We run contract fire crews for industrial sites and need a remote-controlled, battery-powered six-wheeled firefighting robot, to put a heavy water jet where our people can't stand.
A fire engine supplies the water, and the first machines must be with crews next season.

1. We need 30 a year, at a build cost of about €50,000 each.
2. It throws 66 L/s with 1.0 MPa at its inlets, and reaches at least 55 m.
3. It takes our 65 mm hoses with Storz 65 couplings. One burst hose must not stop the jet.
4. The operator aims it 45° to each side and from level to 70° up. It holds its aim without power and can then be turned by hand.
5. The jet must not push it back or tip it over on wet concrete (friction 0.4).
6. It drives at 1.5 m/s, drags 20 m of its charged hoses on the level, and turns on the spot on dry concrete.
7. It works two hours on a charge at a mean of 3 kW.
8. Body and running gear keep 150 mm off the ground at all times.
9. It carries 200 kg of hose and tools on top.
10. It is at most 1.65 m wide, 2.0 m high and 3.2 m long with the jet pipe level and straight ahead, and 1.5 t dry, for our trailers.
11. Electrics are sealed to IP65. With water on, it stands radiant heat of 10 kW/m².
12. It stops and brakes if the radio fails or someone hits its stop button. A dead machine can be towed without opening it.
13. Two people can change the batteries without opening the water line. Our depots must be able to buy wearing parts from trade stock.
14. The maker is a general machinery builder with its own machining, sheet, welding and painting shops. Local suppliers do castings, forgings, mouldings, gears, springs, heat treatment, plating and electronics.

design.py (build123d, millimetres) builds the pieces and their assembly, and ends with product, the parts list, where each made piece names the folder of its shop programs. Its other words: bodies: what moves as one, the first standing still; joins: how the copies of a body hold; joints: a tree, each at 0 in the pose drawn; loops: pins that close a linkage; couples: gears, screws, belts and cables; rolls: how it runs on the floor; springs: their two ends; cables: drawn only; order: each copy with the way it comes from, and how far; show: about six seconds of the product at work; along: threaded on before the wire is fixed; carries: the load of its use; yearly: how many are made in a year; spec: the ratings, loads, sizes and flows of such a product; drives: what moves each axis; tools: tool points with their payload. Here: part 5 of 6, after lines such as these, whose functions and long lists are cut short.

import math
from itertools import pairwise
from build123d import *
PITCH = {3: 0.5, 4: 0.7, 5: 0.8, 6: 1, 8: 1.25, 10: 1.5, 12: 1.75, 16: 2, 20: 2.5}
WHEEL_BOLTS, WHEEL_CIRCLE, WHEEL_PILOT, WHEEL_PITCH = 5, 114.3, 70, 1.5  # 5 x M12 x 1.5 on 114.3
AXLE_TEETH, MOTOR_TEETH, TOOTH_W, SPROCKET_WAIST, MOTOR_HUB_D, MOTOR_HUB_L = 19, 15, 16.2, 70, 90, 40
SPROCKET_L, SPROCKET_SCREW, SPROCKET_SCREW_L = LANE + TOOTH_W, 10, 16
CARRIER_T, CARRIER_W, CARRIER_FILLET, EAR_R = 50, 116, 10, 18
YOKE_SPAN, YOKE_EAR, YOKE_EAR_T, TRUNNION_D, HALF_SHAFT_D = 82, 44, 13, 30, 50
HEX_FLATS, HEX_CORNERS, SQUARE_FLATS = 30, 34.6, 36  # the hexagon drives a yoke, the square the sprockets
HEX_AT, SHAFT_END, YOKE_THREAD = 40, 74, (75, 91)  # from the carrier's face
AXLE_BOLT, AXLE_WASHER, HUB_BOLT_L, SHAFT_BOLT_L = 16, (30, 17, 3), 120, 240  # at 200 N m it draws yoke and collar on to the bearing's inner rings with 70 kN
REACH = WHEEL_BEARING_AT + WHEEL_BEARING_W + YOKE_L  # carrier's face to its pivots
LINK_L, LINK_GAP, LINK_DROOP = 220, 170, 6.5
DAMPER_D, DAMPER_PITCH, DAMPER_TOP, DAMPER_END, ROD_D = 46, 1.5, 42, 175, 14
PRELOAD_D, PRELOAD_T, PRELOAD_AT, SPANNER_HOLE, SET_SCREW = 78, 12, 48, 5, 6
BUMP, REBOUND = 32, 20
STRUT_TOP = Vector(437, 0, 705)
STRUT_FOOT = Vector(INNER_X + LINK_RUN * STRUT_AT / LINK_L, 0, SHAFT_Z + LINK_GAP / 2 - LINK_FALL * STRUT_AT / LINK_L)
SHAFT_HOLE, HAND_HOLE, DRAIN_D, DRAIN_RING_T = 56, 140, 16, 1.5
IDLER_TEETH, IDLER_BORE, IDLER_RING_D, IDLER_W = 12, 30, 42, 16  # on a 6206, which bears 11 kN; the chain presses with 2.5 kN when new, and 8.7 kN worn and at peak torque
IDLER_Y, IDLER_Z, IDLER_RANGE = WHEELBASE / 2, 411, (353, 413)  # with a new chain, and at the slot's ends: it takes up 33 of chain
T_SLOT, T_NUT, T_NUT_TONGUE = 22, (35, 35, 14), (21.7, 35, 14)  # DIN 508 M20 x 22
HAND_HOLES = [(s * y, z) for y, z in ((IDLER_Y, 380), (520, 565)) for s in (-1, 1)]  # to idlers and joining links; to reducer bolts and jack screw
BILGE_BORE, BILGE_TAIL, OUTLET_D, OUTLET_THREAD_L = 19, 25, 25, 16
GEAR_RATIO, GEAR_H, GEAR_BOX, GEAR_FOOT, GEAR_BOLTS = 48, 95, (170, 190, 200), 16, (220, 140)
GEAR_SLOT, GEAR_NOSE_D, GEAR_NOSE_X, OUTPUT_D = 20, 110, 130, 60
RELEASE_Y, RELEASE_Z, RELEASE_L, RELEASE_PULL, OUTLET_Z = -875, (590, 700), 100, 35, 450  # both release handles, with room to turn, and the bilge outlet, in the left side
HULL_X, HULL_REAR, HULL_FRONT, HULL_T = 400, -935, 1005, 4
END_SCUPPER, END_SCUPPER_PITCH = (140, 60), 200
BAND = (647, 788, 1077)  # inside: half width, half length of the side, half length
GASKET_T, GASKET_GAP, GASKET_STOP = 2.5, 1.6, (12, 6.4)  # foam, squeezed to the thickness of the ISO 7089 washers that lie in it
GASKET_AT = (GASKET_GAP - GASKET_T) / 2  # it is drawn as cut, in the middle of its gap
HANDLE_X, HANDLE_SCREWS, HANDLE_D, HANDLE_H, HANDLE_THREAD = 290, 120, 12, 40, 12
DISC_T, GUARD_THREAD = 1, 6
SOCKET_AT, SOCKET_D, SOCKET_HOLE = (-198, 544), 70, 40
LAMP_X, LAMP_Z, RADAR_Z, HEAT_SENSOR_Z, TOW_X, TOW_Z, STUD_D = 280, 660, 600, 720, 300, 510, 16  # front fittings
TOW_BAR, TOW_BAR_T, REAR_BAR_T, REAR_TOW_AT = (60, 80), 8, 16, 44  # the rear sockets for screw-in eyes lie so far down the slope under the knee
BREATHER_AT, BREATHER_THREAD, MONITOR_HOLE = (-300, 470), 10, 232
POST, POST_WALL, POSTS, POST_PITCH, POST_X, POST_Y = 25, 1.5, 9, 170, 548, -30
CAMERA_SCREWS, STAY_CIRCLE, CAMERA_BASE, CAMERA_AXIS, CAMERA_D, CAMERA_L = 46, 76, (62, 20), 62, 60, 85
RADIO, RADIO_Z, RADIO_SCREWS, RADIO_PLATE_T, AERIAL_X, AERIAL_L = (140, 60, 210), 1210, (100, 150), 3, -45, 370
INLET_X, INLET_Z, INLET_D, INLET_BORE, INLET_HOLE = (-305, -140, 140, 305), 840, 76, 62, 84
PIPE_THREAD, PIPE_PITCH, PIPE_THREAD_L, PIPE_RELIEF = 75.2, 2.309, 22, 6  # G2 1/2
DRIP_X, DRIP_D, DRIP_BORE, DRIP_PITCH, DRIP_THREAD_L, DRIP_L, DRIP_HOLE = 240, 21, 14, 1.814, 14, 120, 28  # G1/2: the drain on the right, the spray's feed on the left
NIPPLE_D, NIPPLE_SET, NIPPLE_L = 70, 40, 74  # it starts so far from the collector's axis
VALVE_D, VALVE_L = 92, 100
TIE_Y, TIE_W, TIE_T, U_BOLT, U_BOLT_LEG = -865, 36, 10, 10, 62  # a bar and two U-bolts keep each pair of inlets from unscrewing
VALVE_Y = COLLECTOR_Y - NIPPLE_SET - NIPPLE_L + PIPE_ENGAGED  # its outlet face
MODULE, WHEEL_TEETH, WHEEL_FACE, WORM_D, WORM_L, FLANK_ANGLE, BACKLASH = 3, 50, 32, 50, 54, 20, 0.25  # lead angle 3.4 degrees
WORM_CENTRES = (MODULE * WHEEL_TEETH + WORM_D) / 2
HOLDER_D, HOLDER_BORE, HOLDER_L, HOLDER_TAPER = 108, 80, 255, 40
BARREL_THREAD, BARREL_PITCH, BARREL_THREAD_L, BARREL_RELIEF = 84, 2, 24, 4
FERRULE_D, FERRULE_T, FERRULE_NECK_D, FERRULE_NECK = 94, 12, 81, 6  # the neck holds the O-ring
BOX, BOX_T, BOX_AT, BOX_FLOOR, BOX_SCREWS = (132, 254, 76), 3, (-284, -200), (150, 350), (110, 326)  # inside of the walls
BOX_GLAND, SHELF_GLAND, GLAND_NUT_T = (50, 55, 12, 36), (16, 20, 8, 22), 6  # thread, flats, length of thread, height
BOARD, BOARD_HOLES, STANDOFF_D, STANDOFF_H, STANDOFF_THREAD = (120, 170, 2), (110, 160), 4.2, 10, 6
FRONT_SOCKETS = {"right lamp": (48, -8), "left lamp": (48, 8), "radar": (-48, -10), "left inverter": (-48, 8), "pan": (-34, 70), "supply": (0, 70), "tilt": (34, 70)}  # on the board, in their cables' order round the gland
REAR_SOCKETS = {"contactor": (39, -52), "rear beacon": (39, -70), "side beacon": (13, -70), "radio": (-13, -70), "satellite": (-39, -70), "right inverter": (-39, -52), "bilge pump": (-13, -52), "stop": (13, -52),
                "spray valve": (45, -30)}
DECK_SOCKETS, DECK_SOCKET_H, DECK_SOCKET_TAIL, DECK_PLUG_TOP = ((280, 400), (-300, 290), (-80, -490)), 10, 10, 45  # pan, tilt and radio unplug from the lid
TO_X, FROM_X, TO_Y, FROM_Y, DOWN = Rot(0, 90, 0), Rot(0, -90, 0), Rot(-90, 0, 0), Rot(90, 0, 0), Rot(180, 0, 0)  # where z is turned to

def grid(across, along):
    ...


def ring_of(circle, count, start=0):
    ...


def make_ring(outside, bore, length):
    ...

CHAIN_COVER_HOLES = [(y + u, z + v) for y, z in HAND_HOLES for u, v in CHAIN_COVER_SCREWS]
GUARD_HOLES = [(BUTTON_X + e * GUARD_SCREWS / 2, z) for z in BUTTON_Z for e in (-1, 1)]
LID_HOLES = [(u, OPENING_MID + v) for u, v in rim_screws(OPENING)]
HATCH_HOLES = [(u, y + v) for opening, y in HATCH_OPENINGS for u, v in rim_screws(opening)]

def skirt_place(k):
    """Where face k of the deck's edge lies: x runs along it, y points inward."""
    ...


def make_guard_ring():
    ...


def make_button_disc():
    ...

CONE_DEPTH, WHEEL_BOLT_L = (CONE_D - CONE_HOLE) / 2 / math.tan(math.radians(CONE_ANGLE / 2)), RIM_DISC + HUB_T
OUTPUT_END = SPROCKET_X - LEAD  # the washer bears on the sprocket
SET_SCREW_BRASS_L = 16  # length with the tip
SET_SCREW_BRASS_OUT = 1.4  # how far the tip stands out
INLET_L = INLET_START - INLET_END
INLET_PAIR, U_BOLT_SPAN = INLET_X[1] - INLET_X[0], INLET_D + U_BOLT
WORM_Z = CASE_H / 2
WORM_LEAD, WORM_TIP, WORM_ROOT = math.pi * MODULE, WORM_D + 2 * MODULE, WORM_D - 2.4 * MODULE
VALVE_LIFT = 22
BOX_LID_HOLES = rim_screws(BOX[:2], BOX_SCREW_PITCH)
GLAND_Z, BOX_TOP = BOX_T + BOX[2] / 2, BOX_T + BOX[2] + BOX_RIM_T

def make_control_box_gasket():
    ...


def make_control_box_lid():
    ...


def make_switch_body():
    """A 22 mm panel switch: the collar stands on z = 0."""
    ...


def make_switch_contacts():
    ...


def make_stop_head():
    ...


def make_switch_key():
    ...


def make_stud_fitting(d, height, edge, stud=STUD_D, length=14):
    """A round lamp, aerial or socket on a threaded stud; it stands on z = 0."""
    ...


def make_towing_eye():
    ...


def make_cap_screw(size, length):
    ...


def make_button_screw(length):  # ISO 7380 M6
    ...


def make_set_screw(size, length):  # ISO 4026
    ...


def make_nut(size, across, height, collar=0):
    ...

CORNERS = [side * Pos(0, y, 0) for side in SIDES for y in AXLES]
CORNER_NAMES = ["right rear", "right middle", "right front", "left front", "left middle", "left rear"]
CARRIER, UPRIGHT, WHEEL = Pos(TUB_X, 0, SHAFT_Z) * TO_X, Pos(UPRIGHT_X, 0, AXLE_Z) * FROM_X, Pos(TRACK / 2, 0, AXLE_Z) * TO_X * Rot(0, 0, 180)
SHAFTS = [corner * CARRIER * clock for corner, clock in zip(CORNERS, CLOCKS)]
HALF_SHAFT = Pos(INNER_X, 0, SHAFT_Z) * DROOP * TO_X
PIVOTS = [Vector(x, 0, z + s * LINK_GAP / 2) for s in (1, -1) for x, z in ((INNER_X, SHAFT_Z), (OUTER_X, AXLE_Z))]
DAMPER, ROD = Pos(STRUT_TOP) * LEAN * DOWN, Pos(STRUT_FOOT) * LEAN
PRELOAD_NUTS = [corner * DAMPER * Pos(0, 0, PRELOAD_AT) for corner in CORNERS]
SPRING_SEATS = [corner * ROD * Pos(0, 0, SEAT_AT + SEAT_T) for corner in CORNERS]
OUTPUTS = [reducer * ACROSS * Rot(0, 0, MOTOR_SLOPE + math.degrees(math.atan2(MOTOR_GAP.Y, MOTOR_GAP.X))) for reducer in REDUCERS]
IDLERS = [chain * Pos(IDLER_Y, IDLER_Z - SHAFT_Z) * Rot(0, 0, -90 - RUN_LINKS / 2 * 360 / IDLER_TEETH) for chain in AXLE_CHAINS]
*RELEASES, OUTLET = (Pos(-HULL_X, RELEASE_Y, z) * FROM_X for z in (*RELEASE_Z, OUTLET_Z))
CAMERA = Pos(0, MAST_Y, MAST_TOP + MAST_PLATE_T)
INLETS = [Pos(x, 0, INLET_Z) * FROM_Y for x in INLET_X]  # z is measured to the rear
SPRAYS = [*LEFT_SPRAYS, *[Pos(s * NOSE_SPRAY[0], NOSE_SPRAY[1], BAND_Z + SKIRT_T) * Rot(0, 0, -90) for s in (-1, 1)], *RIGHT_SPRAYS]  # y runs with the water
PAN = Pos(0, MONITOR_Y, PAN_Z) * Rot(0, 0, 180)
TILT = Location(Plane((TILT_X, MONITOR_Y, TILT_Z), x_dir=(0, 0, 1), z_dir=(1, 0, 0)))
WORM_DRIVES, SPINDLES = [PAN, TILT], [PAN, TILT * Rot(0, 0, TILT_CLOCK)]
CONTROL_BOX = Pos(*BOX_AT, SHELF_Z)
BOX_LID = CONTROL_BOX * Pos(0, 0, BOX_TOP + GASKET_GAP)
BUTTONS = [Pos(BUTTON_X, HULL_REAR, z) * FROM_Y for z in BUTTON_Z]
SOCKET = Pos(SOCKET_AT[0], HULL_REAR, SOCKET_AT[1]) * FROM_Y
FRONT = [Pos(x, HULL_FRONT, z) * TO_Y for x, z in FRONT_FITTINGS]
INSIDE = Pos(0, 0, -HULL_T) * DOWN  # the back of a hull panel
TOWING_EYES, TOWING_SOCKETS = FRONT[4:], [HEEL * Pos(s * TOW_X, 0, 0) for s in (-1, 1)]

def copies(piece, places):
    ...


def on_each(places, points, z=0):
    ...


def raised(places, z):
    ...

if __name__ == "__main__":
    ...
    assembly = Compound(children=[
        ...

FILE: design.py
        CONTROL_BOX * Pos(0, 0, BOX_TOP + GASKET_AT) * make_control_box_gasket(),  # Control box gasket-1
        *copies(make_ring(*GASKET_STOP, GASKET_GAP), on_each([CONTROL_BOX], BOX_LID_HOLES, BOX_TOP)),  # Box gasket stop
        BOX_LID * make_control_box_lid(),  # Control box lid-1
        BOX_LID * DOWN * make_nut(STUD_D, 22, 5),  # Breather nut-1
        *copies(make_button_screw(16), on_each([BOX_LID], BOX_LID_HOLES, BOX_T)),  # Box lid screw
        *copies(make_cap_screw(4, 8), [Pos(x, HULL_REAR, z) * FROM_Y * INSIDE for x, z in GUARD_HOLES]),  # Small screw
        *copies(make_guard_ring(), BUTTONS),  # Guard ring
        *copies(make_button_disc(), BUTTONS),  # Button disc
        BUTTONS[0] * Pos(0, 0, DISC_T) * make_switch_body(),  # Emergency stop body-1
        BUTTONS[0] * Pos(0, 0, DISC_T) * make_stop_head(),  # Emergency stop head-1
        BUTTONS[1] * Pos(0, 0, DISC_T) * make_switch_body(),  # Key switch body-1
        BUTTONS[1] * Pos(0, 0, DISC_T) * make_switch_key(),  # Key switch key-1
        *copies(make_ring(29, 22, 6), [button * INSIDE for button in BUTTONS]),  # Switch nut
        *copies(make_switch_contacts(), raised(BUTTONS, -13)),  # Contact block
        SOCKET * make_stud_fitting(SOCKET_D, 22, 5, SOCKET_HOLE, 30),  # Charging socket-1
        SOCKET * INSIDE * make_nut(SOCKET_HOLE, 46, 5),  # Socket nut-1
        *copies(make_stud_fitting(110, 45, 10), FRONT[:2]),  # Headlamp
        FRONT[2] * make_stud_fitting(90, 30, 6),  # Obstacle radar-1
        FRONT[3] * make_stud_fitting(24, 30, 6),  # Heat sensor-1
        *copies(make_nut(STUD_D, 22, 5), [place * INSIDE for place in FRONT[:4]]),  # Lamp nut
        *copies(make_towing_eye(), TOWING_EYES),  # Towing eye
        *copies(make_nut(STUD_D, 24, 14.8), raised([place * INSIDE for place in TOWING_EYES], TOW_BAR_T)),  # Towing eye nut
        *copies(make_set_screw(STUD_D, HULL_T + REAR_BAR_T), TOWING_SOCKETS),  # Towing socket plug
    ])


# ---------------------------------------------------------------- pieces

STEEL, STRONG_STEEL, STAINLESS, ALUMINIUM, SHAFT_STEEL = "mild steel S235", "structural steel S355", "stainless steel 304", "aluminium 6061-T6", "alloy steel 42CrMo4"
RED, BLACK, PALE, BRIGHT = "#b3141f paint", "black paint", "#c9c9c2 paint", "stainless steel"  # the pale paint has grit in it, except under gaskets, sealing washers and fittings


def made(material, finish, *names):
    return {name: {"folder": name.lower().replace(" ", "_").replace("-", "_"), "material": material, "finish": finish} for name in names}


def bought(name, material, finish, grams, **more):
    return {"bought": name, "material": material, "finish": finish, "grams": grams, **more}


def thread(d, pitch, start, end, male=False, at=(0, 0)):
    return {"male": male, "d": d, "pitch": pitch, "from": [*at, start], "to": [*at, end]}


WHEEL_UNIT = "wheel: pneumatic tyre 26x9-14 on an alloy rim 14x7, 5 x 114.3 with 60 degree seats, with cap"
HALF_SHAFT_UNIT = "double cardan half shaft with sliding spline, crosses 30 x 82, 210 to 230 apart, hexagon bores 30 with M16 floors, 2300 N m"
DRIVE_UNIT = (f"brushless gear motor 48 V 4 kW 3000 rpm with Hall sensors, 1024-line encoder, spring brake 25 N m with monitored hand release, and bevel-planetary reducer {GEAR_RATIO}:1, "
              "output spline 8 x 46 x 54 in taper roller bearings, 30 kN overhung, IP67")
GEARMOTOR_UNIT = "planetary gear motor 62 mm, 24 V 120 W, 85 rpm, 13.5 N m, with multi-turn absolute encoder and suppression, IP67"
RELEASE_UNIT = "turn-to-lock T-handle control cable, 35 mm stroke, sealed head M16 x 1.5"
CONNECTOR_UNIT = "keyed circular connector, panel socket M16 x 1.5 and screw-locked cable plug, 6 poles, 13 A, IP67"
CAMERA_UNIT = "pan-tilt network camera head 24 V 8 W with servo motors and encoders, power over Ethernet, IP66"
HOSE_UNIT, STORZ_UNIT = "lined fire hose 65 mm, 1.6 MPa, with bindings", "Storz 65 coupling pair, G2 1/2 to hose tail"
DAMPER_UNIT, VALVE_UNIT = "hydraulic damper for a coil-over strut, 52 mm stroke, with bump and rebound stops", "check valve G2 1/2, PN16"
STOP_UNIT, KEY_UNIT = "emergency stop button 22 mm, 40 mm head, twist release", "key selector switch 22 mm, two positions"
RADIO_UNIT, FLANGE_BEARING = "radio modem and video link 24 V 12 W, 2.4 GHz, with CAN, a fail-safe stop relay, a powered Ethernet port and whip aerial, IP66", "flanged bearing unit UCF207, shaft 35, bolts 92 apart"
WHEEL_BEARING, SWIVEL_BEARING, WORM_BEARING = "sealed double-row angular ball bearing 35 x 72 x 33", "deep groove ball bearing 61920-2RS, 100 x 140 x 20", "sealed angular contact ball bearing 7204, 20 x 47 x 14"
SET_SCREW_UNIT = "set screw with brass tip M6 x 16, socket 3"
IDLER_UNIT = "idler sprocket 16B-1, 12 hardened teeth, on a sealed ball bearing 6206"
SPRAY_UNIT = "full-cone spray nozzle, 120 degrees, 4 L/min at 8 bar, in a bulkhead body M16 x 1.5 with {} for a hose of 10"
GLAND_UNIT = "cable gland M50 x 1.5 with O-ring and a sealing insert for {} cables, IP68"
STUD = [thread(STUD_D, 1.5, 0, -14, male=True)]

pieces = {
    **made(STEEL, BLACK, "Tub floor", "Bearing rail", "Cross tube", "Motor bed", "Jack lug", "Bulkhead", "Right shelf", "Left shelf", "Splash wall", "Strut pad", "Towing bar", "Chain cover"),
    **made(STRONG_STEEL, BLACK, "Tub wall", "Strut gusset", "Suspension link", "Rear towing bar"),
    **made(STEEL, RED, "Rear panel", "Front panel", "Hull side", "Left hull side", "Deck soffit", "Rear skirt", "Front skirt", "Side skirt", "Right-hand corner skirt", "Left-hand corner skirt"),
    **made(STEEL, PALE, "Deck plate", "Deck lid", "Hatch", "Battery hatch"),
    **made(STEEL, "zinc steel", "Shaft end washer"),
    **made(SHAFT_STEEL, "zinc steel", "Drive shaft", "Wheel hub", "Pivot pin", "Strut pin", "Short idler axle", "Long idler axle"),
    **made(SHAFT_STEEL, "steel", "Worm"),
    **made("spring steel", "#8a8f94 paint", "Strut spring", "Middle strut spring"),
    **made("brass C260", "brass", "Rating plate"),
    **made(ALUMINIUM, "black anodised aluminium", "Wall carrier", "Upright", "Preload nut", "Worm housing", "Worm cover", "Worm end plate"),
    **made(ALUMINIUM, RED, "Barrel holder"),
    **made(ALUMINIUM, "#e3c21a paint", "Guard ring"),
    **made("aluminium 5052-H32", "aluminium", "Control box", "Control box wall", "Control box rim", "Control box lid"),
    **made(STAINLESS, BRIGHT, "Collector tube", "Collector cap", "Inlet nipple", "Inlet pipe", "Inlet tie bar", "Feed pipe", "Drain pipe", "Riser flange", "Pedestal", "Pedestal rib", "Spindle", "Stop bar",
           "Barrel ferrule", "Barrel tube", "Nozzle", "Rail foot", "Post", "Side rail", "Cross rail", "Gate rail", "Gate stile", "Lower gate bar", "Upper gate bar",
           "Front gate rail", "Front gate bar", "Gate foot", "Stay lug", "Rail cleat", "Mast foot", "Mast tube", "Mast top", "Radio plate", "Splash plate", "Worm shim"),
    **made(STAINLESS, RED, "Monitor base", "Monitor leg", "Swivel flange"),
    **made("acetal (POM)", "black plastic", "Floor strip", "Strut spacer"),
    **made("ASA", "black plastic", "Button disc"),
    **made("foam", "black rubber", "Lid gasket", "Hatch gasket", "Battery hatch gasket", "Chain cover gasket", "Control box gasket", "Splash seal"),  # closed-cell EPDM
    **made("FR4", "green", "Control board"),

    "Rim": bought(WHEEL_UNIT, "aluminium A356", "polished aluminium", 6000),
    "Tyre": bought(WHEEL_UNIT, "rubber", "black rubber", 11000),
    "Hub cap": bought(WHEEL_UNIT, "ABS", "chrome", 40),
    "Wheel bolt": bought("wheel bolt M12 x 1.5 x 18, 60 degree cone, class 10.9", "steel", "zinc steel", 58, threads=[thread(12, WHEEL_PITCH, -CONE_DEPTH, -WHEEL_BOLT_L, male=True)]),
    "Half shaft yoke": bought(HALF_SHAFT_UNIT, "steel", BLACK, 1000, threads=[thread(AXLE_BOLT, PITCH[AXLE_BOLT], *[z - REACH for z in YOKE_THREAD])]),
    "Half shaft cross": bought(HALF_SHAFT_UNIT, "steel", "steel", 680),
    "Half shaft tube": bought(HALF_SHAFT_UNIT, "steel", BLACK, 1600),
    "Half shaft slider": bought(HALF_SHAFT_UNIT, "steel", BLACK, 1550),
    "Damper body": bought(DAMPER_UNIT, "steel", "grey zinc steel", 1200, threads=[thread(DAMPER_D, DAMPER_PITCH, DAMPER_TOP, DAMPER_TOP + 50, male=True)]),
    "Damper rod": bought(DAMPER_UNIT, "steel", "chrome", 700),
    "Flange bearing housing": bought(FLANGE_BEARING, "cast iron", "green paint", 1020),

    "Flange bearing outer ring": bought(FLANGE_BEARING, "bearing steel 100Cr6 with rubber seals", "bright steel", 264),
    "Flange bearing inner ring": bought(FLANGE_BEARING, "bearing steel 100Cr6", "bright steel", 216),
    "Wheel bearing outer ring": bought(WHEEL_BEARING, "bearing steel 100Cr6", "bright steel", 330),
    "Wheel bearing inner ring": bought(WHEEL_BEARING, "bearing steel 100Cr6", "bright steel", 250),
    "Swivel bearing outer ring": bought(SWIVEL_BEARING, "bearing steel 100Cr6", "bright steel", 440),
    "Swivel bearing inner ring": bought(SWIVEL_BEARING, "bearing steel 100Cr6", "bright steel", 390),
    "Worm bearing outer ring": bought(WORM_BEARING, "bearing steel 100Cr6", "bright steel", 65),
    "Worm bearing inner ring": bought(WORM_BEARING, "bearing steel 100Cr6", "bright steel", 45),
    "Bore circlip": bought("bore circlip DIN 472 72 x 2.5, groove 75 x 2.65", "spring steel", "blackened spring steel", 20, flexible=True),
    "Pin circlip": bought("shaft circlip DIN 471 20 x 1.2, groove 19 x 1.3", "spring steel", "blackened spring steel", 1.3),
    "Spindle circlip": bought("two-turn spiral circlip for a 100 shaft, groove 96.5 x 3.15", "spring steel", "blackened spring steel", 38, flexible=True),  # drawn as one turn
    "Shaft seal": bought("rotary shaft seal 50 x 62 x 7, type AS, nbr", "rubber NBR", "black rubber", 14),
    "Dust seal": bought("wiper dust seal 110 x 128 x 5, nbr", "rubber NBR", "black rubber", 16),
    "Base O-ring": bought("O-ring 112 x 3.55, EPDM", "rubber EPDM", "black rubber", 4.3),
    "Spindle O-ring": bought("O-ring 85 x 3.55, EPDM", "rubber EPDM", "black rubber", 3.3),
    "Barrel O-ring": bought("O-ring 80 x 3.55, EPDM", "rubber EPDM", "black rubber", 3.1),
    "Carrier O-ring": bought("O-ring 80 x 3.55, NBR", "rubber NBR", "black rubber", 3.1),
    "Pipe seal": bought("flat seal 74 x 62 x 3, EPDM", "rubber EPDM", "black rubber", 4.6),
    "Pivot bush": bought("flanged plain bush 20 x 23 x 21.5, flange 30, plastic", "filled pa6 with solid lubricant", "dark grey plastic", 3.7),
    "Spindle key": bought("parallel key DIN6885 A 12 x 8 x 40, steel C45", "steel C45", "bright steel", 28),
    "Worm wheel": bought("throated worm wheel, module 3, 50 teeth, for a one-start worm of 50, bore 100 with keyway", "phosphor bronze", "bronze", 3000),
    "Worm pin": bought("slotted spring pin ISO 8752 4 x 20, heavy duty, 11.24 kN", "spring steel", "blackened spring steel", 1.3),
    "Axle sprocket": bought("sprocket for two single chains 16B-1, 19 teeth, square bore 36", "steel C45", "steel", 4700,
                            threads=[{"male": False, "d": SPROCKET_SCREW, "pitch": PITCH[SPROCKET_SCREW], "from": [0, SPROCKET_WAIST / 2, -SPROCKET_L / 2], "to": [0, SQUARE_FLATS / 2, -SPROCKET_L / 2]}]),
    "Motor sprocket": bought("sprocket 16B-1, 15 teeth, hub 90 x 40, splined bore ISO 14 8 x 46 x 54", "steel C45", "steel", 1900),
    "Idler sprocket": bought(IDLER_UNIT, "steel C45", "steel", 640),
    "Idler bearing inner ring": bought(IDLER_UNIT, "bearing steel 100Cr6", "bright steel", 80),
    "Idler circlip": bought("shaft circlip DIN 471 30 x 1.5, groove 28.6 x 1.6", "spring steel", "blackened spring steel", 3.3, flexible=True),  # without its lugs
    "Idler nut": bought("T-slot nut DIN 508 M20 x 22, class 10", "steel", "zinc steel", 150, threads=[thread(20, PITCH[20], T_NUT_TONGUE[2], -T_NUT[2])]),
    "Reducer washer": bought("heavy washer DIN 6340 M12, 13 x 35 x 5, hardened", "steel", "zinc steel", 32),
    "Strip sleeve": bought("spacer sleeve 6.2 x 8 x 4", STAINLESS, BRIGHT, 0.6),
    "Axle chain": bought("roller chain 16B-1, simplex, 76 pitches", "steel", "grey steel", 5200),
    "Motor chain": bought("roller chain 16B-1, simplex, 44 pitches", "steel", "grey steel", 3000),
    "Reducer case": bought(DRIVE_UNIT, "cast iron", "#5b6770 paint", 33000),
    "Reducer output shaft": bought(DRIVE_UNIT, "steel", "steel", 3500, threads=[thread(12, 1.75, OUTPUT_END, OUTPUT_END - 28)]),
    "Traction motor": bought(DRIVE_UNIT, "aluminium, steel and copper", "#5b6770 paint", 21000),
    "Motor brake": bought(DRIVE_UNIT, "steel", BLACK, 5000),
    "Brake release body": bought(RELEASE_UNIT, STAINLESS, BRIGHT, 110, threads=STUD),
    "Brake release handle": bought(RELEASE_UNIT, STAINLESS, BLACK, 150),
    "Brake release nut": bought("panel nut M16 x 1.5", "brass", "nickel-plated", 9, threads=[thread(STUD_D, 1.5, 0, 5)]),
    "Gear motor": bought(GEARMOTOR_UNIT, "steel and aluminium", "dark grey paint", 2000),
    "Gear motor shaft": bought(GEARMOTOR_UNIT, "steel C45", "steel", 35),
    "Override cap": bought("push-in blanking plug for a 36 mm hole", "rubber EPDM", "black rubber", 8),
    "Riser elbow": bought("butt-weld elbow 90 degrees, 88.9 x 3, short radius", STAINLESS, BRIGHT, 770),
    "Monitor elbow": bought("butt-weld elbow 90 degrees, 88.9 x 5.5 (schedule 40S), short radius", STAINLESS, RED, 1370),
    "Return bend": bought("butt-weld return bend 180 degrees, 88.9 x 5.5 (schedule 40S), short radius", STAINLESS, RED, 2740),
    "Check valve body": bought(VALVE_UNIT, STAINLESS, BRIGHT, 1200, threads=[thread(PIPE_THREAD, PIPE_PITCH, *ends) for ends in ((0, PIPE_THREAD_L), (VALVE_L, VALVE_L - PIPE_THREAD_L))]),
    "Check valve disc": bought(VALVE_UNIT, STAINLESS, BRIGHT, 140),
    "Inlet U-bolt": bought("U-bolt M10 for a pipe of 76", STAINLESS, BRIGHT, 160, threads=[thread(U_BOLT, PITCH[U_BOLT], U_BOLT_LEG, INLET_D / 2, male=True, at=p) for p in ring_of(U_BOLT_SPAN, 2)]),
    "Storz inlet half": bought(STORZ_UNIT, ALUMINIUM, "aluminium", 330, threads=[thread(PIPE_THREAD, PIPE_PITCH, 0, PIPE_THREAD_L)]),
    "Storz hose half": bought(STORZ_UNIT, ALUMINIUM, "dark grey paint", 320),
    "Fire hose": bought(HOSE_UNIT, "rubber EPDM", "#ecebe4 paint", 900),
    "Orange hose binding": bought(HOSE_UNIT, "rubber EPDM", "#ee6a1c paint", 70),
    "Green hose binding": bought(HOSE_UNIT, "rubber EPDM", "#c3c97a paint", 70),
    "Hose guard sleeve": bought(HOSE_UNIT, "rubber EPDM", "#e2451e paint", 70),
    "Drain valve": bought("automatic drain valve G1/2, PN16, opens under 0.3 bar", "brass", "brass", 130, threads=[thread(DRIP_D, DRIP_PITCH, 0, DRIP_THREAD_L + 2)]),
    "Inlet grommet": bought("rubber grommet for a pipe of 76, hole 84, wall 4", "rubber EPDM", "black rubber", 20),
    "Drain grommet": bought("rubber grommet for a pipe of 21, hole 28, wall 6", "rubber EPDM", "black rubber", 7),
    "Monitor grommet": bought("rubber grommet for a pipe of 220, hole 232, wall 6", "rubber EPDM", "black rubber", 90),
    "Spray hose grommet": bought("rubber grommet, hole 22, bore 16, wall 3", "rubber EPDM", "black rubber", 3),
    "Spray valve": bought("coaxial solenoid valve G1/2, PN16, normally shut, 24 V 10 W, with strainer and hose tail, IP67", STAINLESS, BRIGHT, 800, threads=[thread(DRIP_D, DRIP_PITCH, 0, DRIP_THREAD_L + 2)]),
    "Spray nozzle": bought(SPRAY_UNIT.format("two tails"), STAINLESS, BRIGHT, 120, threads=STUD),
    "End spray nozzle": bought(SPRAY_UNIT.format("one tail"), STAINLESS, BRIGHT, 120, threads=STUD),
    "Spray nut": bought("panel nut M16 x 1.5", "brass", "nickel-plated", 9, threads=[thread(STUD_D, 1.5, 0, 5)]),
    "Foot shim": bought("pack of slotted machine shims 50 x 50, made up to the gap, 0.5 to 6", STAINLESS, BRIGHT, 50),
    "Foot washer": bought("extra large washer ISO 7094 M12, 13.5 x 44 x 4", STAINLESS, BRIGHT, 44),
    "Foot sealing washer": bought("bonded seal M12, 12.7 x 18 x 1.5, with nitrile lip", STAINLESS, BRIGHT, 1.2),
    "Handle sealing washer": bought("bonded seal M6, 6.7 x 11 x 1, with nitrile lip", STAINLESS, BRIGHT, 0.35),
    **{f"{end} box gland": bought(GLAND_UNIT.format(len(sockets)), "PA6", "grey plastic", 75, threads=[thread(BOX_GLAND[0], 1.5, 0, -BOX_GLAND[2], male=True)])
       for end, sockets in (("Front", FRONT_SOCKETS), ("Rear", REAR_SOCKETS))},
    "Gland nut": bought("panel nut M50 x 1.5", "PA6", "grey plastic", 6, threads=[thread(BOX_GLAND[0], 1.5, 0, GLAND_NUT_T)]),
    "Shelf gland": bought("cable gland M16 x 1.5 with O-ring, for 4.5 to 10, IP68", "brass", "nickel-plated", 30, threads=[thread(SHELF_GLAND[0], 1.5, 0, -SHELF_GLAND[2], male=True)]),
    "Board standoff": bought("blind self-clinching standoff M3 x 10", STAINLESS, BRIGHT, 0.8, threads=[thread(3, PITCH[3], STANDOFF_H, STANDOFF_H - STANDOFF_THREAD)]),
    "Deck socket": bought(CONNECTOR_UNIT, "brass", "nickel-plated", 30, threads=[thread(STUD_D, 1.5, 0, -DECK_SOCKET_TAIL, male=True)]),
    "Deck plug": bought(CONNECTOR_UNIT, "brass", "nickel-plated", 45),
    "Bilge pump": bought("automatic bilge pump 24 V 36 W, 40 L/min, with level switch and running signal, IP68", "ABS", "dark grey plastic", 350),
    "Bilge outlet": bought("skin fitting M25 x 1.5 for a hose of 19, with seal and non-return flap", "PA6", "black plastic", 20, threads=[thread(OUTLET_D, 1.5, 0, -OUTLET_THREAD_L, male=True)]),
    "Outlet nut": bought("panel nut M25 x 1.5", "PA6", "black plastic", 4, threads=[thread(OUTLET_D, 1.5, 0, 6)]),
    "Hatch handle": bought("bow handle 12 x 120, tapped M6", STAINLESS, BRIGHT, 160, threads=[thread(6, 1, 0, HANDLE_THREAD, at=p) for p in ring_of(HANDLE_SCREWS, 2, 90)]),
    "Breather": bought("membrane vent plug M16 x 1.5, IP67", STAINLESS, BRIGHT, 20, threads=[thread(STUD_D, 1.5, 0, -BREATHER_THREAD, male=True)]),
    "Breather nut": bought("panel nut M16 x 1.5", "brass", "nickel-plated", 9, threads=[thread(STUD_D, 1.5, 0, 5)]),
    "Drain plug": bought("screw plug DIN910 M16x1.5, steel, hexagon head 17", "steel", "zinc steel", 37, threads=[thread(DRAIN_D, 1.5, 0, -12, male=True)]),
    "Drain sealing ring": bought("flat sealing ring DIN 7603 16 x 20 x 1.5, copper, for M16", "copper", "copper", 1.5),
    "Grease nipple": bought("grease nipple M6, DIN 71412 A, straight", "zinc steel", "zinc steel", 3.1, threads=[thread(6, 1, 0, -5.5, male=True)]),
    "Preload set screw": bought(SET_SCREW_UNIT, "steel, 45H", "black steel", 2.3, threads=[thread(SET_SCREW, 1, SET_SCREW_BRASS_OUT, SET_SCREW_BRASS_L, male=True)]),
    "Set screw tip": bought(SET_SCREW_UNIT, "brass", "brass", 0.16),
    "Rail plug": bought("tube end plug for tube 25 x 25 x 1-2.5", "polyethylene", "grey plastic", 3.7),
    "Stile plug": bought("tube end plug for tube 20 x 20 x 1-2", "polyethylene", "grey plastic", 2.6),
    "Reflector": bought("self-adhesive amber reflector 175 x 50", "acrylic", "#e8a812 plastic", 45),
    "Towing eye": bought("eye bolt DIN 580 M16", "steel", "zinc steel", 300, threads=[thread(STUD_D, 2, 0, -27, male=True)]),
    "Towing socket plug": bought("flush sealing plug M16 x 20 with hexagon socket", "PA6", "#b3141f plastic", 4, threads=[thread(STUD_D, PITCH[STUD_D], 0, -HULL_T - REAR_BAR_T, male=True)]),

    "Battery": bought("LiFePO4 battery module 51.2 V 100 Ah for parallel use, with management board, protection and thermistors, IP65", "cells in a steel case", "#2d3b4e paint", 40000),
    "Motor inverter": bought("brushless motor inverter 48 V, 100 A rated, 250 A peak, CAN, with precharge", "aluminium", "aluminium", 2600),
    "Contactor": bought("sealed contactor 500 A, coil 24 V", "PBT-GF30", "black plastic", 450),
    "Main fuse": bought("fuse 250 A 80 V in a covered holder", "PBT-GF30", "dark grey plastic", 200),
    "Converter fuse": bought("fuse 25 A 80 V in a covered holder", "PBT-GF30", "dark grey plastic", 60),
    "Converter": bought("DC converter 48 V to 24 V, 30 A, with two input studs, a two-pole output socket and enable input", "aluminium", "aluminium", 1200),
    "Radio": bought(RADIO_UNIT, "aluminium", "#c9b62e paint", 1300, threads=[thread(5, 0.8, 0, 10, at=p) for p in grid(*RADIO_SCREWS)]),
    "Whip aerial": bought(RADIO_UNIT, "glass fibre", "grey plastic", 60),
    "Camera base": bought(CAMERA_UNIT, "aluminium", "#9a9c9e paint", 200, threads=[thread(4, 0.7, 0, 9, at=(x, y)) for x, y in ring_of(CAMERA_SCREWS, 3, -90)]),
    "Camera yoke": bought(CAMERA_UNIT, "aluminium", "#9a9c9e paint", 220),
    "Camera": bought(CAMERA_UNIT, "aluminium", "#d5d6d4 paint", 380),
    "Beacon lamp": bought("amber LED beacon 24 V 3 W, IP67", "PC", "#f08a2c plastic", 80, threads=STUD),
    "Satellite aerial": bought("satellite positioning aerial with receiver, 24 V 1 W, IP67", "ASA", "black plastic", 200, threads=STUD),
    "Headlamp": bought("LED work lamp 24 V 18 W, IP67", "aluminium", "#e8e8e2 paint", 450, threads=STUD),
    "Obstacle radar": bought("obstacle radar sensor 24 V 3 W, CAN, IP67", "PBT-GF30", "black plastic", 180, threads=STUD),
    "Heat sensor": bought("temperature sensor to 400 C, 24 V 0.5 W, CAN, with a T-lead, IP67", STAINLESS, BRIGHT, 90, threads=STUD),
    "Lamp nut": bought("panel nut M16 x 1.5", "brass", "nickel-plated", 9, threads=[thread(STUD_D, 1.5, 0, 5)]),
    "Charging socket": bought("charging socket 60 V 60 A with cap, IP67", "PA6", "dark grey plastic", 150, threads=[thread(SOCKET_HOLE, 1.5, 0, -30, male=True)]),
    "Socket nut": bought("panel nut M40 x 1.5", "brass", "nickel-plated", 24, threads=[thread(SOCKET_HOLE, 1.5, 0, 5)]),
    "Emergency stop body": bought(STOP_UNIT, "PA6", "black plastic", 14, threads=[thread(22, 1.5, 0, -13, male=True)]),
    "Emergency stop head": bought(STOP_UNIT, "PA6", "red plastic", 14),
    "Key switch body": bought(KEY_UNIT, "zinc", "brass", 40, threads=[thread(22, 1.5, 0, -13, male=True)]),
    "Key switch key": bought(KEY_UNIT, "brass", "brass", 20),
    "Switch nut": bought("panel nut M22 x 1.5", "PA6", "grey plastic", 4, threads=[thread(22, 1.5, 0, 6)]),
    "Contact block": bought("two-pole contact block for 22 mm switches, 10 A, potted with its lead, IP67", "PA6", "grey plastic", 28),

    # The thread lock also seals the holes that go through tub, shelves and deck.
    **{name: {"bought": size + " with thread lock"} for name, size in {
        "Flange bearing bolt": "ISO4017 M12x30", "Carrier screw": "ISO4762 M10x60", "Short idler bolt": "ISO4017 M20x100", "Long idler bolt": "ISO4017 M20x150", "Shaft end bolt": "ISO4017 M12x25",
        "Hub bolt": "ISO4762 M16x120", "Drive shaft bolt": "ISO4762 M16x240", "Sprocket set screw": "ISO4026 M10x16", "Handle screw": "ISO7380 M6x16", "Strip screw": "ISO7380 M6x10",
        "Reducer bolt": "ISO4017 M12x35", "Battery bolt": "ISO4017 M12x20", "Box lid screw": "ISO7380 M6x16", "Base screw": "ISO4762 M16x30",
        "Housing screw": "ISO4762 M8x90", "Stop bar screw": "ISO4762 M8x100", "End plate screw": "ISO4762 M5x35", "Gear motor screw": "ISO4762 M5x40",
        "Chain cover screw": "ISO7380 M6x16", "Lid screw": "ISO7380 M6x16", "Gate screw": "ISO7380 M6x16", "Hatch screw": "ISO7380 M6x12", "Railing screw": "ISO7380 M6x12", "Mast screw": "ISO7380 M6x10", "Cross rail screw": "ISO7380 M6x10",
        "Radio screw": "ISO4762 M5x10", "Camera screw": "ISO4762 M4x10", "Shelf screw": "ISO4762 M6x16", "Box screw": "ISO4762 M6x10", "Board screw": "ISO4762 M3x6", "Small screw": "ISO4762 M4x8",
        "Towing eye nut": "ISO4032 M16", "U-bolt nut": "ISO4032 M10"}.items()},
    **{name: {"bought": size} for name, size in {
        "Pump screw": "ISO4762 M6x10 with a sealing nylon patch", "Jack screw": "ISO4017 M10x50", "Jack nut": "ISO4032 M10", "Pedestal bolt": "ISO4017 M12x40", "Pedestal nut": "ISO7040 M12",
        "Collector screw": "ISO4017 M12x40", "Collector nut": "ISO7040 M12", "Carrier dowel": "ISO2338 12x20", "Gasket stop": "ISO7089 M6", "Box gasket stop": "ISO7089 M6", "Axle washer": "ISO7089 M16"}.items()},
}
for name in ("Pedestal bolt", "Pedestal nut", "Collector screw", "Collector nut", "Base screw", "Housing screw", "Stop bar screw", "End plate screw", "Gear motor screw", "Chain cover screw", "Lid screw", "Gate screw",
             "Hatch screw", "Railing screw", "Cross rail screw", "Mast screw", "Radio screw", "Camera screw", "Gasket stop", "Handle screw", "U-bolt nut"):
    pieces[name]["finish"] = "stainless steel"  # they stand in the spray
pieces["Drain pipe"]["threads"] = [thread(DRIP_D, DRIP_PITCH, DRIP_L, DRIP_L - DRIP_THREAD_L - 2, male=True)]
pieces["Inlet nipple"]["threads"] = [thread(PIPE_THREAD, PIPE_PITCH, NIPPLE_L, NIPPLE_L - PIPE_THREAD_L, male=True)]
pieces["Inlet pipe"]["threads"] = [thread(PIPE_THREAD, PIPE_PITCH, *ends, male=True) for ends in ((0, PIPE_THREAD_L), (INLET_L, INLET_L - PIPE_THREAD_L))]
pieces["Barrel ferrule"]["threads"] = [thread(BARREL_THREAD, BARREL_PITCH, BARREL_THREAD_L, FERRULE_NECK, male=True)]
pieces["Barrel holder"]["threads"] = [thread(BARREL_THREAD, BARREL_PITCH, *ends) for ends in ((FERRULE_NECK, BARREL_THREAD_L + BARREL_RELIEF), (HOLDER_L - FERRULE_NECK, HOLDER_L - BARREL_THREAD_L - BARREL_RELIEF))]

# ---------------------------------------------------------------- bodies, joints and joins

X, Y, Z = Vector(1, 0, 0), Vector(0, 1, 0), Vector(0, 0, 1)


def of(name, *numbers):
    return [f"{name}-{k}" for k in numbers]


def first(count, name):
    return of(name, *range(1, count + 1))


def lot(name, size, *sets):
    """The copies of a piece that comes in sets of this size, for the sets with these numbers."""
    return [f"{name}-{(k - 1) * size + i}" for k in sets for i in range(1, size + 1)]


def spot(place, *point):
    return (place * Pos(*point)).position


def way(place, direction):
    return spot(place, direction) - place.position


def hinge(name, on, at, axis, **more):
    return {"name": name, "type": "hinge", "on": on, "moves": name, "at": at, "axis": axis, **more}


def slide(name, on, at, axis, limits, **more):
    return {"name": name, "type": "slide", "on": on, "moves": name, "at": at, "axis": axis, "range": limits, **more}


def joined(kind, one, *others):
    return [[one, other, kind] for other in others]


def paired(kind, these, those):
    return [[a, b, kind] for a, b in zip(these, those, strict=True)]


def spindle_parts(k):
    return [f"Spindle-{k}", f"Worm wheel-{k}", f"Spindle key-{k}", f"Spindle circlip-{k}", f"Spindle O-ring-{k}", *lot("Swivel bearing inner ring", 2, k)]


SPRINGS = ["Strut spring-1", "Middle strut spring-1", "Strut spring-2", "Strut spring-3", "Middle strut spring-2", "Strut spring-4"]
bodies, joints, loops, springs, couples, joins = {"hull": ["Tub floor-1"]}, [], [], [], [], []

for k, (corner, name) in enumerate(zip(CORNERS, CORNER_NAMES), 1):
    inner, outer, pins, bushes = 2 * k - 1, 2 * k, lot("Pivot pin", 5, k), lot("Pivot bush", 8, k)
    clips = lot("Pin circlip", 5, k)
    shaft, wheel, upright, upper, lower = f"{name} shaft", f"{name} wheel", f"{name} upright", f"{name} upper link", f"{name} lower link"
    inner_cross, half_shaft, outer_cross, damper, strut = f"{name} inner cross", f"{name} half shaft", f"{name} outer cross", f"{name} damper", f"{name} strut"
    bodies |= {
        shaft: [*[f"{part}-{k}" for part in ("Drive shaft", "Drive shaft bolt", "Axle washer", "Axle sprocket", "Sprocket set screw", "Flange bearing inner ring")], f"Wheel bearing inner ring-{inner}", f"Half shaft yoke-{inner}"],
        upper: [f"Suspension link-{inner}", *pins[:2], pins[4], *clips[:2], clips[4], *lot("Strut spacer", 2, k)],
        lower: [f"Suspension link-{outer}", *pins[2:4], *clips[2:4]],
        upright: [f"Upright-{k}", f"Wheel bearing outer ring-{outer}", f"Bore circlip-{outer}", f"Shaft seal-{outer}", *bushes[2:4], *bushes[6:]],
        wheel: [f"Wheel hub-{k}", f"Rim-{k}", f"Tyre-{k}", f"Hub cap-{k}", *lot("Wheel bolt", WHEEL_BOLTS, k), f"Wheel bearing inner ring-{outer}", f"Half shaft yoke-{outer}", f"Hub bolt-{k}", f"Axle washer-{6 + k}"],
        inner_cross: [f"Half shaft cross-{inner}"], half_shaft: [f"Half shaft tube-{k}", f"Half shaft slider-{k}"], outer_cross: [f"Half shaft cross-{outer}"],
        damper: [f"Damper body-{k}", f"Preload nut-{k}", f"Preload set screw-{k}", f"Set screw tip-{k}"], strut: [f"Damper rod-{k}"],
    }
    crosses = [spot(corner * HALF_SHAFT, 0, 0, z) for z in (0, LINK_L)]
    joints += [
        hinge(shaft, "hull", spot(corner * CARRIER, 0, 0, CARRIER_T / 2), -X),
        hinge(damper, "hull", spot(corner, STRUT_TOP), Y),
        slide(strut, damper, spot(corner, STRUT_FOOT), way(corner * ROD, Z), [-REBOUND, BUMP]),
        hinge(upper, "hull", spot(corner, PIVOTS[0]), Y),
        hinge(lower, "hull", spot(corner, PIVOTS[2]), Y),
        hinge(upright, upper, spot(corner, PIVOTS[1]), Y),
        hinge(wheel, upright, spot(corner * UPRIGHT, 0, 0, CARRIER_T / 2), -X),
        hinge(inner_cross, shaft, crosses[0], Y),
        hinge(half_shaft, inner_cross, crosses[0], way(corner * HALF_SHAFT, X)),
        hinge(outer_cross, half_shaft, crosses[1], way(corner * HALF_SHAFT, X)),
    ]
    loops += [{"between": [strut, upper], "at": spot(corner, STRUT_FOOT), "axis": Y}, {"between": [lower, upright], "at": spot(corner, PIVOTS[3]), "axis": Y},
              *[{"between": [outer_cross, wheel], "at": crosses[1] + Y * s * (YOKE_SPAN - YOKE_EAR_T) / 2, "axis": Y} for s in (-1, 1)]]
    springs.append({"copy": SPRINGS[k - 1], "from": [strut, SPRING_SEATS[k - 1].position], "to": [damper, spot(PRELOAD_NUTS[k - 1], 0, 0, PRELOAD_T)]})
    for end, carrier, stub, own in ((inner, f"Wall carrier-{k}", f"Drive shaft-{k}", bushes[:2] + bushes[4:6]), (outer, f"Upright-{k}", f"Wheel hub-{k}", bushes[2:4] + bushes[6:])):
        joins += joined("press", carrier, f"Wheel bearing outer ring-{end}", f"Shaft seal-{end}", *own) + joined("press", stub, f"Wheel bearing inner ring-{end}")

for k, (name, driven) in enumerate((("right drive", 1), ("left drive", 4)), 1):
    shafts = [f"{corner} shaft" for corner in CORNER_NAMES[driven - 1:driven + 2]]
    bodies[name] = [f"Reducer output shaft-{k}", f"Motor sprocket-{k}", f"Shaft end washer-{k}", f"Shaft end bolt-{k}"]
    joints.append(hinge(name, "hull", spot(OUTPUTS[k - 1], 0, 0, GEAR_NOSE_X / 2), -X))
    couples += [{"follows": shafts[0], "drive": name, "between": [f"Axle sprocket-{driven}", f"Motor sprocket-{k}"], "belt": f"Motor chain-{k}", "ratio": MOTOR_TEETH / AXLE_TEETH},
                {"follows": shafts[1], "drive": shafts[0], "between": of("Axle sprocket", driven + 1, driven), "belt": f"Axle chain-{2 * k - 1}", "ratio": 1},
                {"follows": shafts[2], "drive": shafts[1], "between": of("Axle sprocket", driven + 2, driven + 1), "belt": f"Axle chain-{2 * k}", "ratio": 1}]
    for i, corner in zip((2 * k - 1, 2 * k), CORNER_NAMES[driven - 1::2]):
        bodies[f"{corner} idler"] = [f"Idler sprocket-{i}"]
        joints.append(hinge(f"{corner} idler", "hull", IDLERS[i - 1].position, -X))
        couples.append({"follows": f"{corner} idler", "drive": shafts[1], "between": [f"Idler sprocket-{i}", f"Axle sprocket-{driven + 1}"], "belt": f"Axle chain-{i}",
                        "crossed": True, "ratio": -AXLE_TEETH / IDLER_TEETH})  # it runs on the chain's back

bodies |= {
    "pan": [*spindle_parts(1), "Monitor elbow-1", "Monitor leg-1", "Return bend-1", "Swivel flange-1", "Worm housing-2", "Worm cover-2", "Dust seal-2", "Gear motor-2", "Override cap-2", "Stop bar-2", "Grease nipple-2",
            *[copy for name in ("Swivel bearing outer ring", "Worm bearing outer ring", "Worm shim", "Worm end plate", "Housing screw", "Stop bar screw") for copy in lot(name, 2, 2)],
            *[copy for name in ("End plate screw", "Gear motor screw") for copy in lot(name, 4, 2)]],
    "tilt": [*spindle_parts(2), "Monitor elbow-2", *first(2, "Barrel ferrule"), *first(2, "Barrel O-ring"), "Barrel holder-1", "Barrel tube-1", "Nozzle-1"],
    "camera pan": ["Camera yoke-1"], "camera tilt": ["Camera-1"], "stop button": ["Emergency stop head-1"], "key": ["Key switch key-1"],
    **{f"check valve {k}": [f"Check valve disc-{k}"] for k in range(1, 5)},
    "right brake release": ["Brake release handle-1"], "left brake release": ["Brake release handle-2"],
}
joints += [
    # These ranges are the control's limits; the stop bars end pan at 47 degrees each way, and tilt at -11 and 83
    hinge("pan", "hull", spot(PAN, 0, 0, WORM_Z), Z, range=[-45, 45]),
    hinge("tilt", "pan", spot(TILT, 0, 0, WORM_Z), X, range=[0, 70]),
    hinge("camera pan", "hull", spot(CAMERA, 0, 0, CAMERA_BASE[1]), Z, range=[-175, 175]),
    hinge("camera tilt", "camera pan", spot(CAMERA, 0, 0, CAMERA_AXIS), X, range=[-30, 60]),
    slide("stop button", "hull", BUTTONS[0].position, Y, [0, 5], holds_by=["Emergency stop head-1", "Emergency stop body-1"]),
    hinge("key", "hull", BUTTONS[1].position, Y, range=[0, 90], holds_by=["Key switch key-1", "Key switch body-1"]),
    *[slide(f"check valve {k}", "hull", spot(inlet, 0, 0, VALVE_L / 2 - VALVE_Y), -Y, [0, VALVE_LIFT], holds_by="load") for k, inlet in enumerate(INLETS, 1)],
    # Pulled and given a quarter turn, a handle holds its brake off for towing; the lever's swing isn't a joint
    *[slide(f"{side} brake release", "hull", place.position, -X, {"slide": [0, RELEASE_PULL], "turn": [0, 90]}, type="turn-slide", holds_by=[f"Brake release handle-{k}", f"Brake release body-{k}"])
      for k, (side, place) in enumerate(zip(("right", "left"), RELEASES), 1)],
]
for k, (name, on) in enumerate((("pan", "hull"), ("tilt", "pan")), 1):
    bodies[f"{name} worm"] = [f"Worm-{k}", f"Gear motor shaft-{k}", f"Worm pin-{k}", *lot("Worm bearing inner ring", 2, k)]
    joints.append(hinge(f"{name} worm", on, spot(WORM_DRIVES[k - 1], 0, WORM_CENTRES, WORM_Z), way(WORM_DRIVES[k - 1], X)))
    couples.append({"follows": f"{name} worm", "drive": name, "ratio": WHEEL_TEETH, "between": [f"Worm-{k}", f"Worm wheel-{k}"]})
    joins += joined("press", f"Worm cover-{k}", f"Dust seal-{k}") + joined("press", f"Gear motor shaft-{k}", f"Worm pin-{k}")
    joins += joined("press", f"Worm-{k}", *lot("Worm bearing inner ring", 2, k)) + joined("press", f"Worm end plate-{2 * k}", f"Override cap-{k}")
    joins += paired("press", [f"Worm housing-{k}", f"Worm cover-{k}"], lot("Swivel bearing outer ring", 2, k)) + paired("press", lot("Worm end plate", 2, k), lot("Worm bearing outer ring", 2, k))

# Tub, hull and deck are MIG welded, without a break along every seam of the hull, which is then leak tested; waterway, railing, mast and control box are TIG welded.
SKIRTS = ["Rear skirt-1", "Right-hand corner skirt-1", "Side skirt-1", "Left-hand corner skirt-1", "Front skirt-1", "Right-hand corner skirt-2", "Side skirt-2", "Left-hand corner skirt-2"]
PANELS = ["Rear panel-1", "Front panel-1"]
HULL_SIDES = ["Hull side-1", "Left hull side-1"]
joins += joined("weld", "Tub floor-1", *first(2, "Bearing rail"), *first(2, "Tub wall"), *PANELS) + joined("weld", "Deck plate-1", *PANELS, *SKIRTS) + paired("weld", SKIRTS, SKIRTS[1:] + SKIRTS[:1])
for k, (shelf, hull_side) in enumerate(zip(("Right shelf-1", "Left shelf-1"), HULL_SIDES), 1):
    joins += joined("weld", f"Bearing rail-{k}", *first(2, "Cross tube"), *first(2, "Motor bed")) + joined("weld", f"Motor bed-{k}", f"Jack lug-{k}")
    joins += joined("press", f"Tub wall-{k}", *lot("Carrier dowel", 6, k)) + joined("weld", hull_side, "Towing bar-1", "Rear towing bar-1") + joined("press", f"Side rail-{k}", *lot("Rail plug", 2, k))
    joins += joined("weld", f"Tub wall-{k}", *first(2, "Cross tube"), *first(2, "Motor bed"), *lot("Bulkhead", 2, k), shelf, *lot("Strut gusset", 6, k))
    joins += joined("weld", shelf, *lot("Strut gusset", 6, k), *lot("Bulkhead", 2, k)) + joined("weld", hull_side, *lot("Strut pad", 3, k)) + joined("weld", f"Splash wall-{k}", shelf, hull_side, "Deck plate-1")
    joins += joined("weld", hull_side, *PANELS, shelf, *lot("Bulkhead", 2, k), f"Deck soffit-{k}", "Deck plate-1") + joined("weld", f"Deck soffit-{k}", *PANELS, *(SKIRTS * 2)[4 * k - 4:4 * k + 1])
    joins += joined("weld", f"Rail foot-{k}", *lot("Post", POSTS, k)) + joined("weld", f"Side rail-{k}", *lot("Post", POSTS, k)) + joined("weld", lot("Post", POSTS, k)[POSTS // 2], f"Rail cleat-{k}")
    joins += joined("glue", f"Side skirt-{k}", *lot("Reflector", 3, k))  # by their own foam tape, which isn't drawn
    low, middle, top = lot("Gate rail", 3, k)
    joins += joined("weld", f"Gate stile-{k}", low, middle, top, f"Stay lug-{k}") + joined("weld", lot("Post", POSTS, k)[0], low, middle) + joined("weld", top, f"Side rail-{k}", f"Upper gate bar-{k}")
    joins += joined("weld", low, *lot("Lower gate bar", 3, k), f"Gate foot-{k}") + joined("weld", middle, *lot("Lower gate bar", 3, k), f"Upper gate bar-{k}")
    low, top = lot("Front gate rail", 2, k)
    joins += joined("weld", low, f"Gate stile-{k + 2}", f"Front gate bar-{k}", lot("Post", POSTS, k)[-1], f"Gate foot-{k + 2}") + joined("weld", top, f"Gate stile-{k + 2}", f"Front gate bar-{k}", f"Side rail-{k}")
joins += paired("weld", PANELS, ["Rear towing bar-1", "Towing bar-1"]) + paired("press", first(4, "Gate stile"), first(4, "Stile plug"))
joins += [join for k in range(1, 7) for join in joined("weld", f"Strut pad-{k}", *lot("Strut gusset", 2, k))]
joins += paired("weld", first(4, "Bulkhead"), PANELS + PANELS[::-1]) + joined("weld", *first(2, "Deck soffit")) + joined("weld", "Feed pipe-1", "Splash plate-1") + joined("glue", "Deck lid-1", "Splash seal-1")
joins += joined("weld", *first(2, "Control box wall")) + joined("weld", "Control box-1", *first(2, "Control box wall")) + joined("weld", "Control box rim-1", *first(2, "Control box wall"))
joins += joined("weld", "Cross rail-1", "Stay lug-3") + joined("weld", "Mast tube-1", "Mast foot-1", "Mast top-1", "Radio plate-1")
joins += joined("weld", "Collector tube-1", *first(2, "Collector cap"), *first(4, "Inlet nipple"), "Feed pipe-1", *first(2, "Drain pipe"))
joins += joined("weld", "Pedestal-1", *first(2, "Pedestal rib")) + joined("weld", "Pedestal rib-1", "Feed pipe-1")
for run in (["Feed pipe-1", "Riser elbow-1", "Riser flange-1", "Pedestal-1"], ["Spindle-1", "Monitor elbow-1", "Monitor leg-1", "Return bend-1", "Swivel flange-1"],
            ["Spindle-2", "Monitor elbow-2", "Barrel ferrule-1"], ["Barrel ferrule-2", "Barrel tube-1", "Nozzle-1"]):
    joins += paired("weld", run[:-1], run[1:])
joins += joined("glue", "Rear panel-1", "Rating plate-1", *first(2, "Button disc")) + joined("press", "Control box-1", *first(4, "Board standoff"))
O_RINGS = {"Base O-ring-1": "Monitor base-1", **{f"{ring}-{k}": f"{seat}-{k}" for ring, seat in (("Spindle O-ring", "Spindle"), ("Barrel O-ring", "Barrel ferrule")) for k in (1, 2)}}
joins += paired("press", O_RINGS.values(), O_RINGS)  # they are only stretched into their grooves
joins += paired("press", first(6, "Flange bearing inner ring"), first(6, "Drive shaft"))  # each slides on, and is locked by its own two grub screws
joins += paired("crimp", first(4, "Fire hose"), first(4, "Storz hose half"))  # a hose is bound on its tail with wire, under its sleeve
joins += paired("press", first(2, "Contact block"), ["Emergency stop body-1", "Key switch body-1"])  # they latch on with a clip of their own


# ---------------------------------------------------------------- order of assembly

def put(names, direction=None, travel=0, **more):
    step = {"put": [names] if isinstance(names, str) else names, **more}
    return step | {"from": direction, "travel": travel} if direction else step


def led(names, *moves):
    return put(names, path=list(moves))


def aside(name, *steps):
    return {"group": name, "steps": list(steps)}


def carrier_steps(carrier, end, bushes, inward):
    """Bushes, seal, bearing and circlip go into a wall carrier or an upright; inward points from its face to its ears."""
    minus, plus = (bushes[::2], bushes[1::2]) if end <= 6 else (bushes[1::2], bushes[::2])
    return [put(carrier), put(minus, -Y, 25), put(plus, Y, 25), put(f"Shaft seal-{end}", inward, 90),
            put([f"Wheel bearing outer ring-{end}", f"Wheel bearing inner ring-{end}"], -inward, 45), put(f"Bore circlip-{end}", -inward, 12)]


def spindle_steps(k):
    """Cover, bearings, wheel, housing and worm go onto a spindle from its nose."""
    drive = WORM_DRIVES[k - 1]
    nose, motor = -way(drive, Z), -way(drive, X)
    ring = lambda i: [f"Swivel bearing outer ring-{i}", f"Swivel bearing inner ring-{i}"]
    journal = lambda i: [f"Worm bearing outer ring-{i}", f"Worm bearing inner ring-{i}"]
    return [aside(f"cover {k}", put(f"Worm cover-{k}"), put(f"Dust seal-{k}", -nose, 10)), put(f"@cover {k}", nose, 125),
            put(ring(2 * k), nose, 115), put(f"Spindle key-{k}", way(SPINDLES[k - 1], X), 60), put(f"Worm wheel-{k}", nose, 95), put(ring(2 * k - 1), nose, 50),
            put(f"Spindle circlip-{k}", nose, 25), put(f"Spindle O-ring-{k}", nose, 15), put(f"Worm housing-{k}", nose, 110),
            put(f"Worm-{k}", motor, 210, lead=WORM_LEAD, at=spot(drive, 0, WORM_CENTRES, WORM_Z)), put(journal(2 * k - 1), motor, 35), put(journal(2 * k), -motor, 35),
            put(f"Worm shim-{2 * k - 1}", motor, 25), put(f"Worm shim-{2 * k}", -motor, 25),
            put(f"Worm end plate-{2 * k}", -motor, 40), put(lot("End plate screw", 4, k), -motor, 40), put(f"Override cap-{k}", -motor, 10), put(f"Worm end plate-{2 * k - 1}", motor, 40),
            aside(f"motor {k}", put([f"Gear motor-{k}", f"Gear motor shaft-{k}"]), put(f"Worm pin-{k}", way(drive, Y), 50)),
            put(f"@motor {k}", motor, 30), put(lot("Gear motor screw", 4, k), motor, 130), put(f"Grease nipple-{k}", way(drive, Y), 45)]


def housing_steps(k, up):
    """The housing is packed with grease and closed with flange sealant; two of its four screws also hold the stop bar."""
    return [put(f"Stop bar-{k}", -way(WORM_DRIVES[k - 1], Y), 40), put([*lot("Housing screw", 2, k), *lot("Stop bar screw", 2, k)], up, 105)]


GASKET_STOPS = first(2 * len(CHAIN_COVER_HOLES) + len(LID_HOLES + HATCH_HOLES), "Gasket stop")
order = [put("Tub floor-1"), put(first(2, "Bearing rail"), Z, 50), put(first(2, "Cross tube"), X, 420), put(first(2, "Motor bed"), Z, 50), put(first(2, "Jack lug"), Z, 50)]
for k, out in ((1, X), (2, -X)):
    order += [put(f"Tub wall-{k}", out, 50), put(lot("Bulkhead", 2, k), out, 250), put(("Right shelf-1", "Left shelf-1")[k - 1], Z, 50)]
order += [put("Rear panel-1", -Y, 100), put("Front panel-1", Y, 100), put(["Towing bar-1", "Rear towing bar-1"], X, 820)]
for k, out in ((1, X), (2, -X)):
    order += [put(HULL_SIDES[k - 1], out, 50), put(lot("Strut pad", 3, k), out, 20), put(lot("Strut gusset", 6, k), out, 280), put(f"Deck soffit-{k}", out, 420)]

order += [put(first(2, "Splash wall"), Z, 250), put("Deck plate-1", Z, 50), *[put(skirt, -way(skirt_place(k), Y), 120) for k, skirt in enumerate(SKIRTS)], put("Drain sealing ring-1", -Z, 20), put("Drain plug-1", -Z, 20),
          put("Bilge pump-1", Z, 700), put(first(2, "Pump screw"), Z, 700)]
for name, place in zip([*first(len(SPRAYS) - 1, "Spray nozzle"), "End spray nozzle-1"], SPRAYS):  # each goes in through the nearest scupper
    x, y, _ = place.position
    to_scupper = END_SCUPPER_PITCH / 2 if y > HULL_FRONT else math.copysign(HULL_X + BAND[0], x) / 2 - x
    order.append(led(name, way(place, Z) * 20, X * to_scupper, Z * -200))
order += [*[put(f"Spray nut-{k}", -way(place, Z), 20) for k, place in enumerate(SPRAYS, 1)], put("Spray hose grommet-1", Z, 15)]

for side, out in ((1, X), (2, -X)):
    corners = range(3 * side - 2, 3 * side + 1)
    for k, length in zip((2 * side - 1, 2 * side), ("Short", "Long")):
        past_bed = Y * (-1) ** (k + side + 1) * 310
        order += [led(f"Floor strip-{k}", Z * 10, past_bed, Z * 700), *[led(lot(name, 2, k), Z * 15, past_bed, Z * 700) for name in ("Strip sleeve", "Strip screw")],
                  led(f"Idler nut-{k}", out * -20, past_bed, Z * 650),
                  aside(f"idler {k}", put(f"{length} idler axle-{side}"), put([f"Idler bearing inner ring-{k}", f"Idler sprocket-{k}"], out, 30), put(f"Idler circlip-{k}", out, 10)),
                  led(f"@idler {k}", out * 5, Z * (HAND_HOLES[0][1] - IDLER_Z), out * 250), put(f"{length} idler bolt-{side}", out, 200)]
    # A flange bearing's bolts stay slack until its shaft has brought it into line.
    order += [put([f"Flange bearing {part}-{k}" for k in corners for part in ("housing", "outer ring", "inner ring")], Z, 700), led(lot("Flange bearing bolt", 4, *corners), out * 65, Z * 700),
              put(of("Axle sprocket", *corners), Z, 700), put(lot("Carrier dowel", 6, side), out, 25)]
    for k in corners:
        bushes = lot("Pivot bush", 8, k)
        order += [aside(f"carrier {k}", *carrier_steps(f"Wall carrier-{k}", 2 * k - 1, bushes[:2] + bushes[4:6], out), put(f"Drive shaft-{k}", -out, 85), put(f"Carrier O-ring-{k}", -out, 150),
                        put([*lot("Half shaft yoke", 2, k), *lot("Half shaft cross", 2, k), f"Half shaft tube-{k}", f"Half shaft slider-{k}"], out, 100),
                        put(f"Axle washer-{k}", -out, 10), put(f"Drive shaft bolt-{k}", -out, SHAFT_BOLT_L + 10)),
                  put(f"@carrier {k}", out, 180), led(f"Sprocket set screw-{k}", way(SHAFTS[k - 1], Y) * 30, Z * 600)]
    order += [led(lot("Carrier screw", 4, *corners)[i::2], out * 65, way(SHAFTS[k - 1], Y) * clear, out * 400) for i, clear in enumerate((25, -25))]
    order.append(put(lot("Axle chain", 2, side), in_place="opened"))
for side, out, back in ((1, X, -Y), (2, -X, Y)):
    order += [aside(f"drive {side}", put([f"{part}-{side}" for part in ("Reducer case", "Reducer output shaft", "Traction motor", "Motor brake")]), put(f"Motor sprocket-{side}", out, 45),
                    put(f"Shaft end washer-{side}", out, 10), put(f"Shaft end bolt-{side}", out, 30)),
              put(f"@drive {side}", Z, 470), *[led(lot("Reducer washer", 4, side)[i::2], Z * 15, back * clear, Z * 500) for i, clear in enumerate((10, -10))],
              put(lot("Reducer bolt", 4, side), Z, 40), put(f"Motor chain-{side}", in_place="opened"),
              aside(f"jack {side}", put(f"Jack screw-{side}"), put(f"Jack nut-{side}", -back, 40)), led(f"@jack {side}", back * 30, Z * 500),
              put(lot("Chain cover gasket", 4, side), out, 20), put(lot("Gasket stop", 16, side), out, 20), put(lot("Chain cover", 4, side), out, 20), put(lot("Chain cover screw", 16, side), out, 20)]
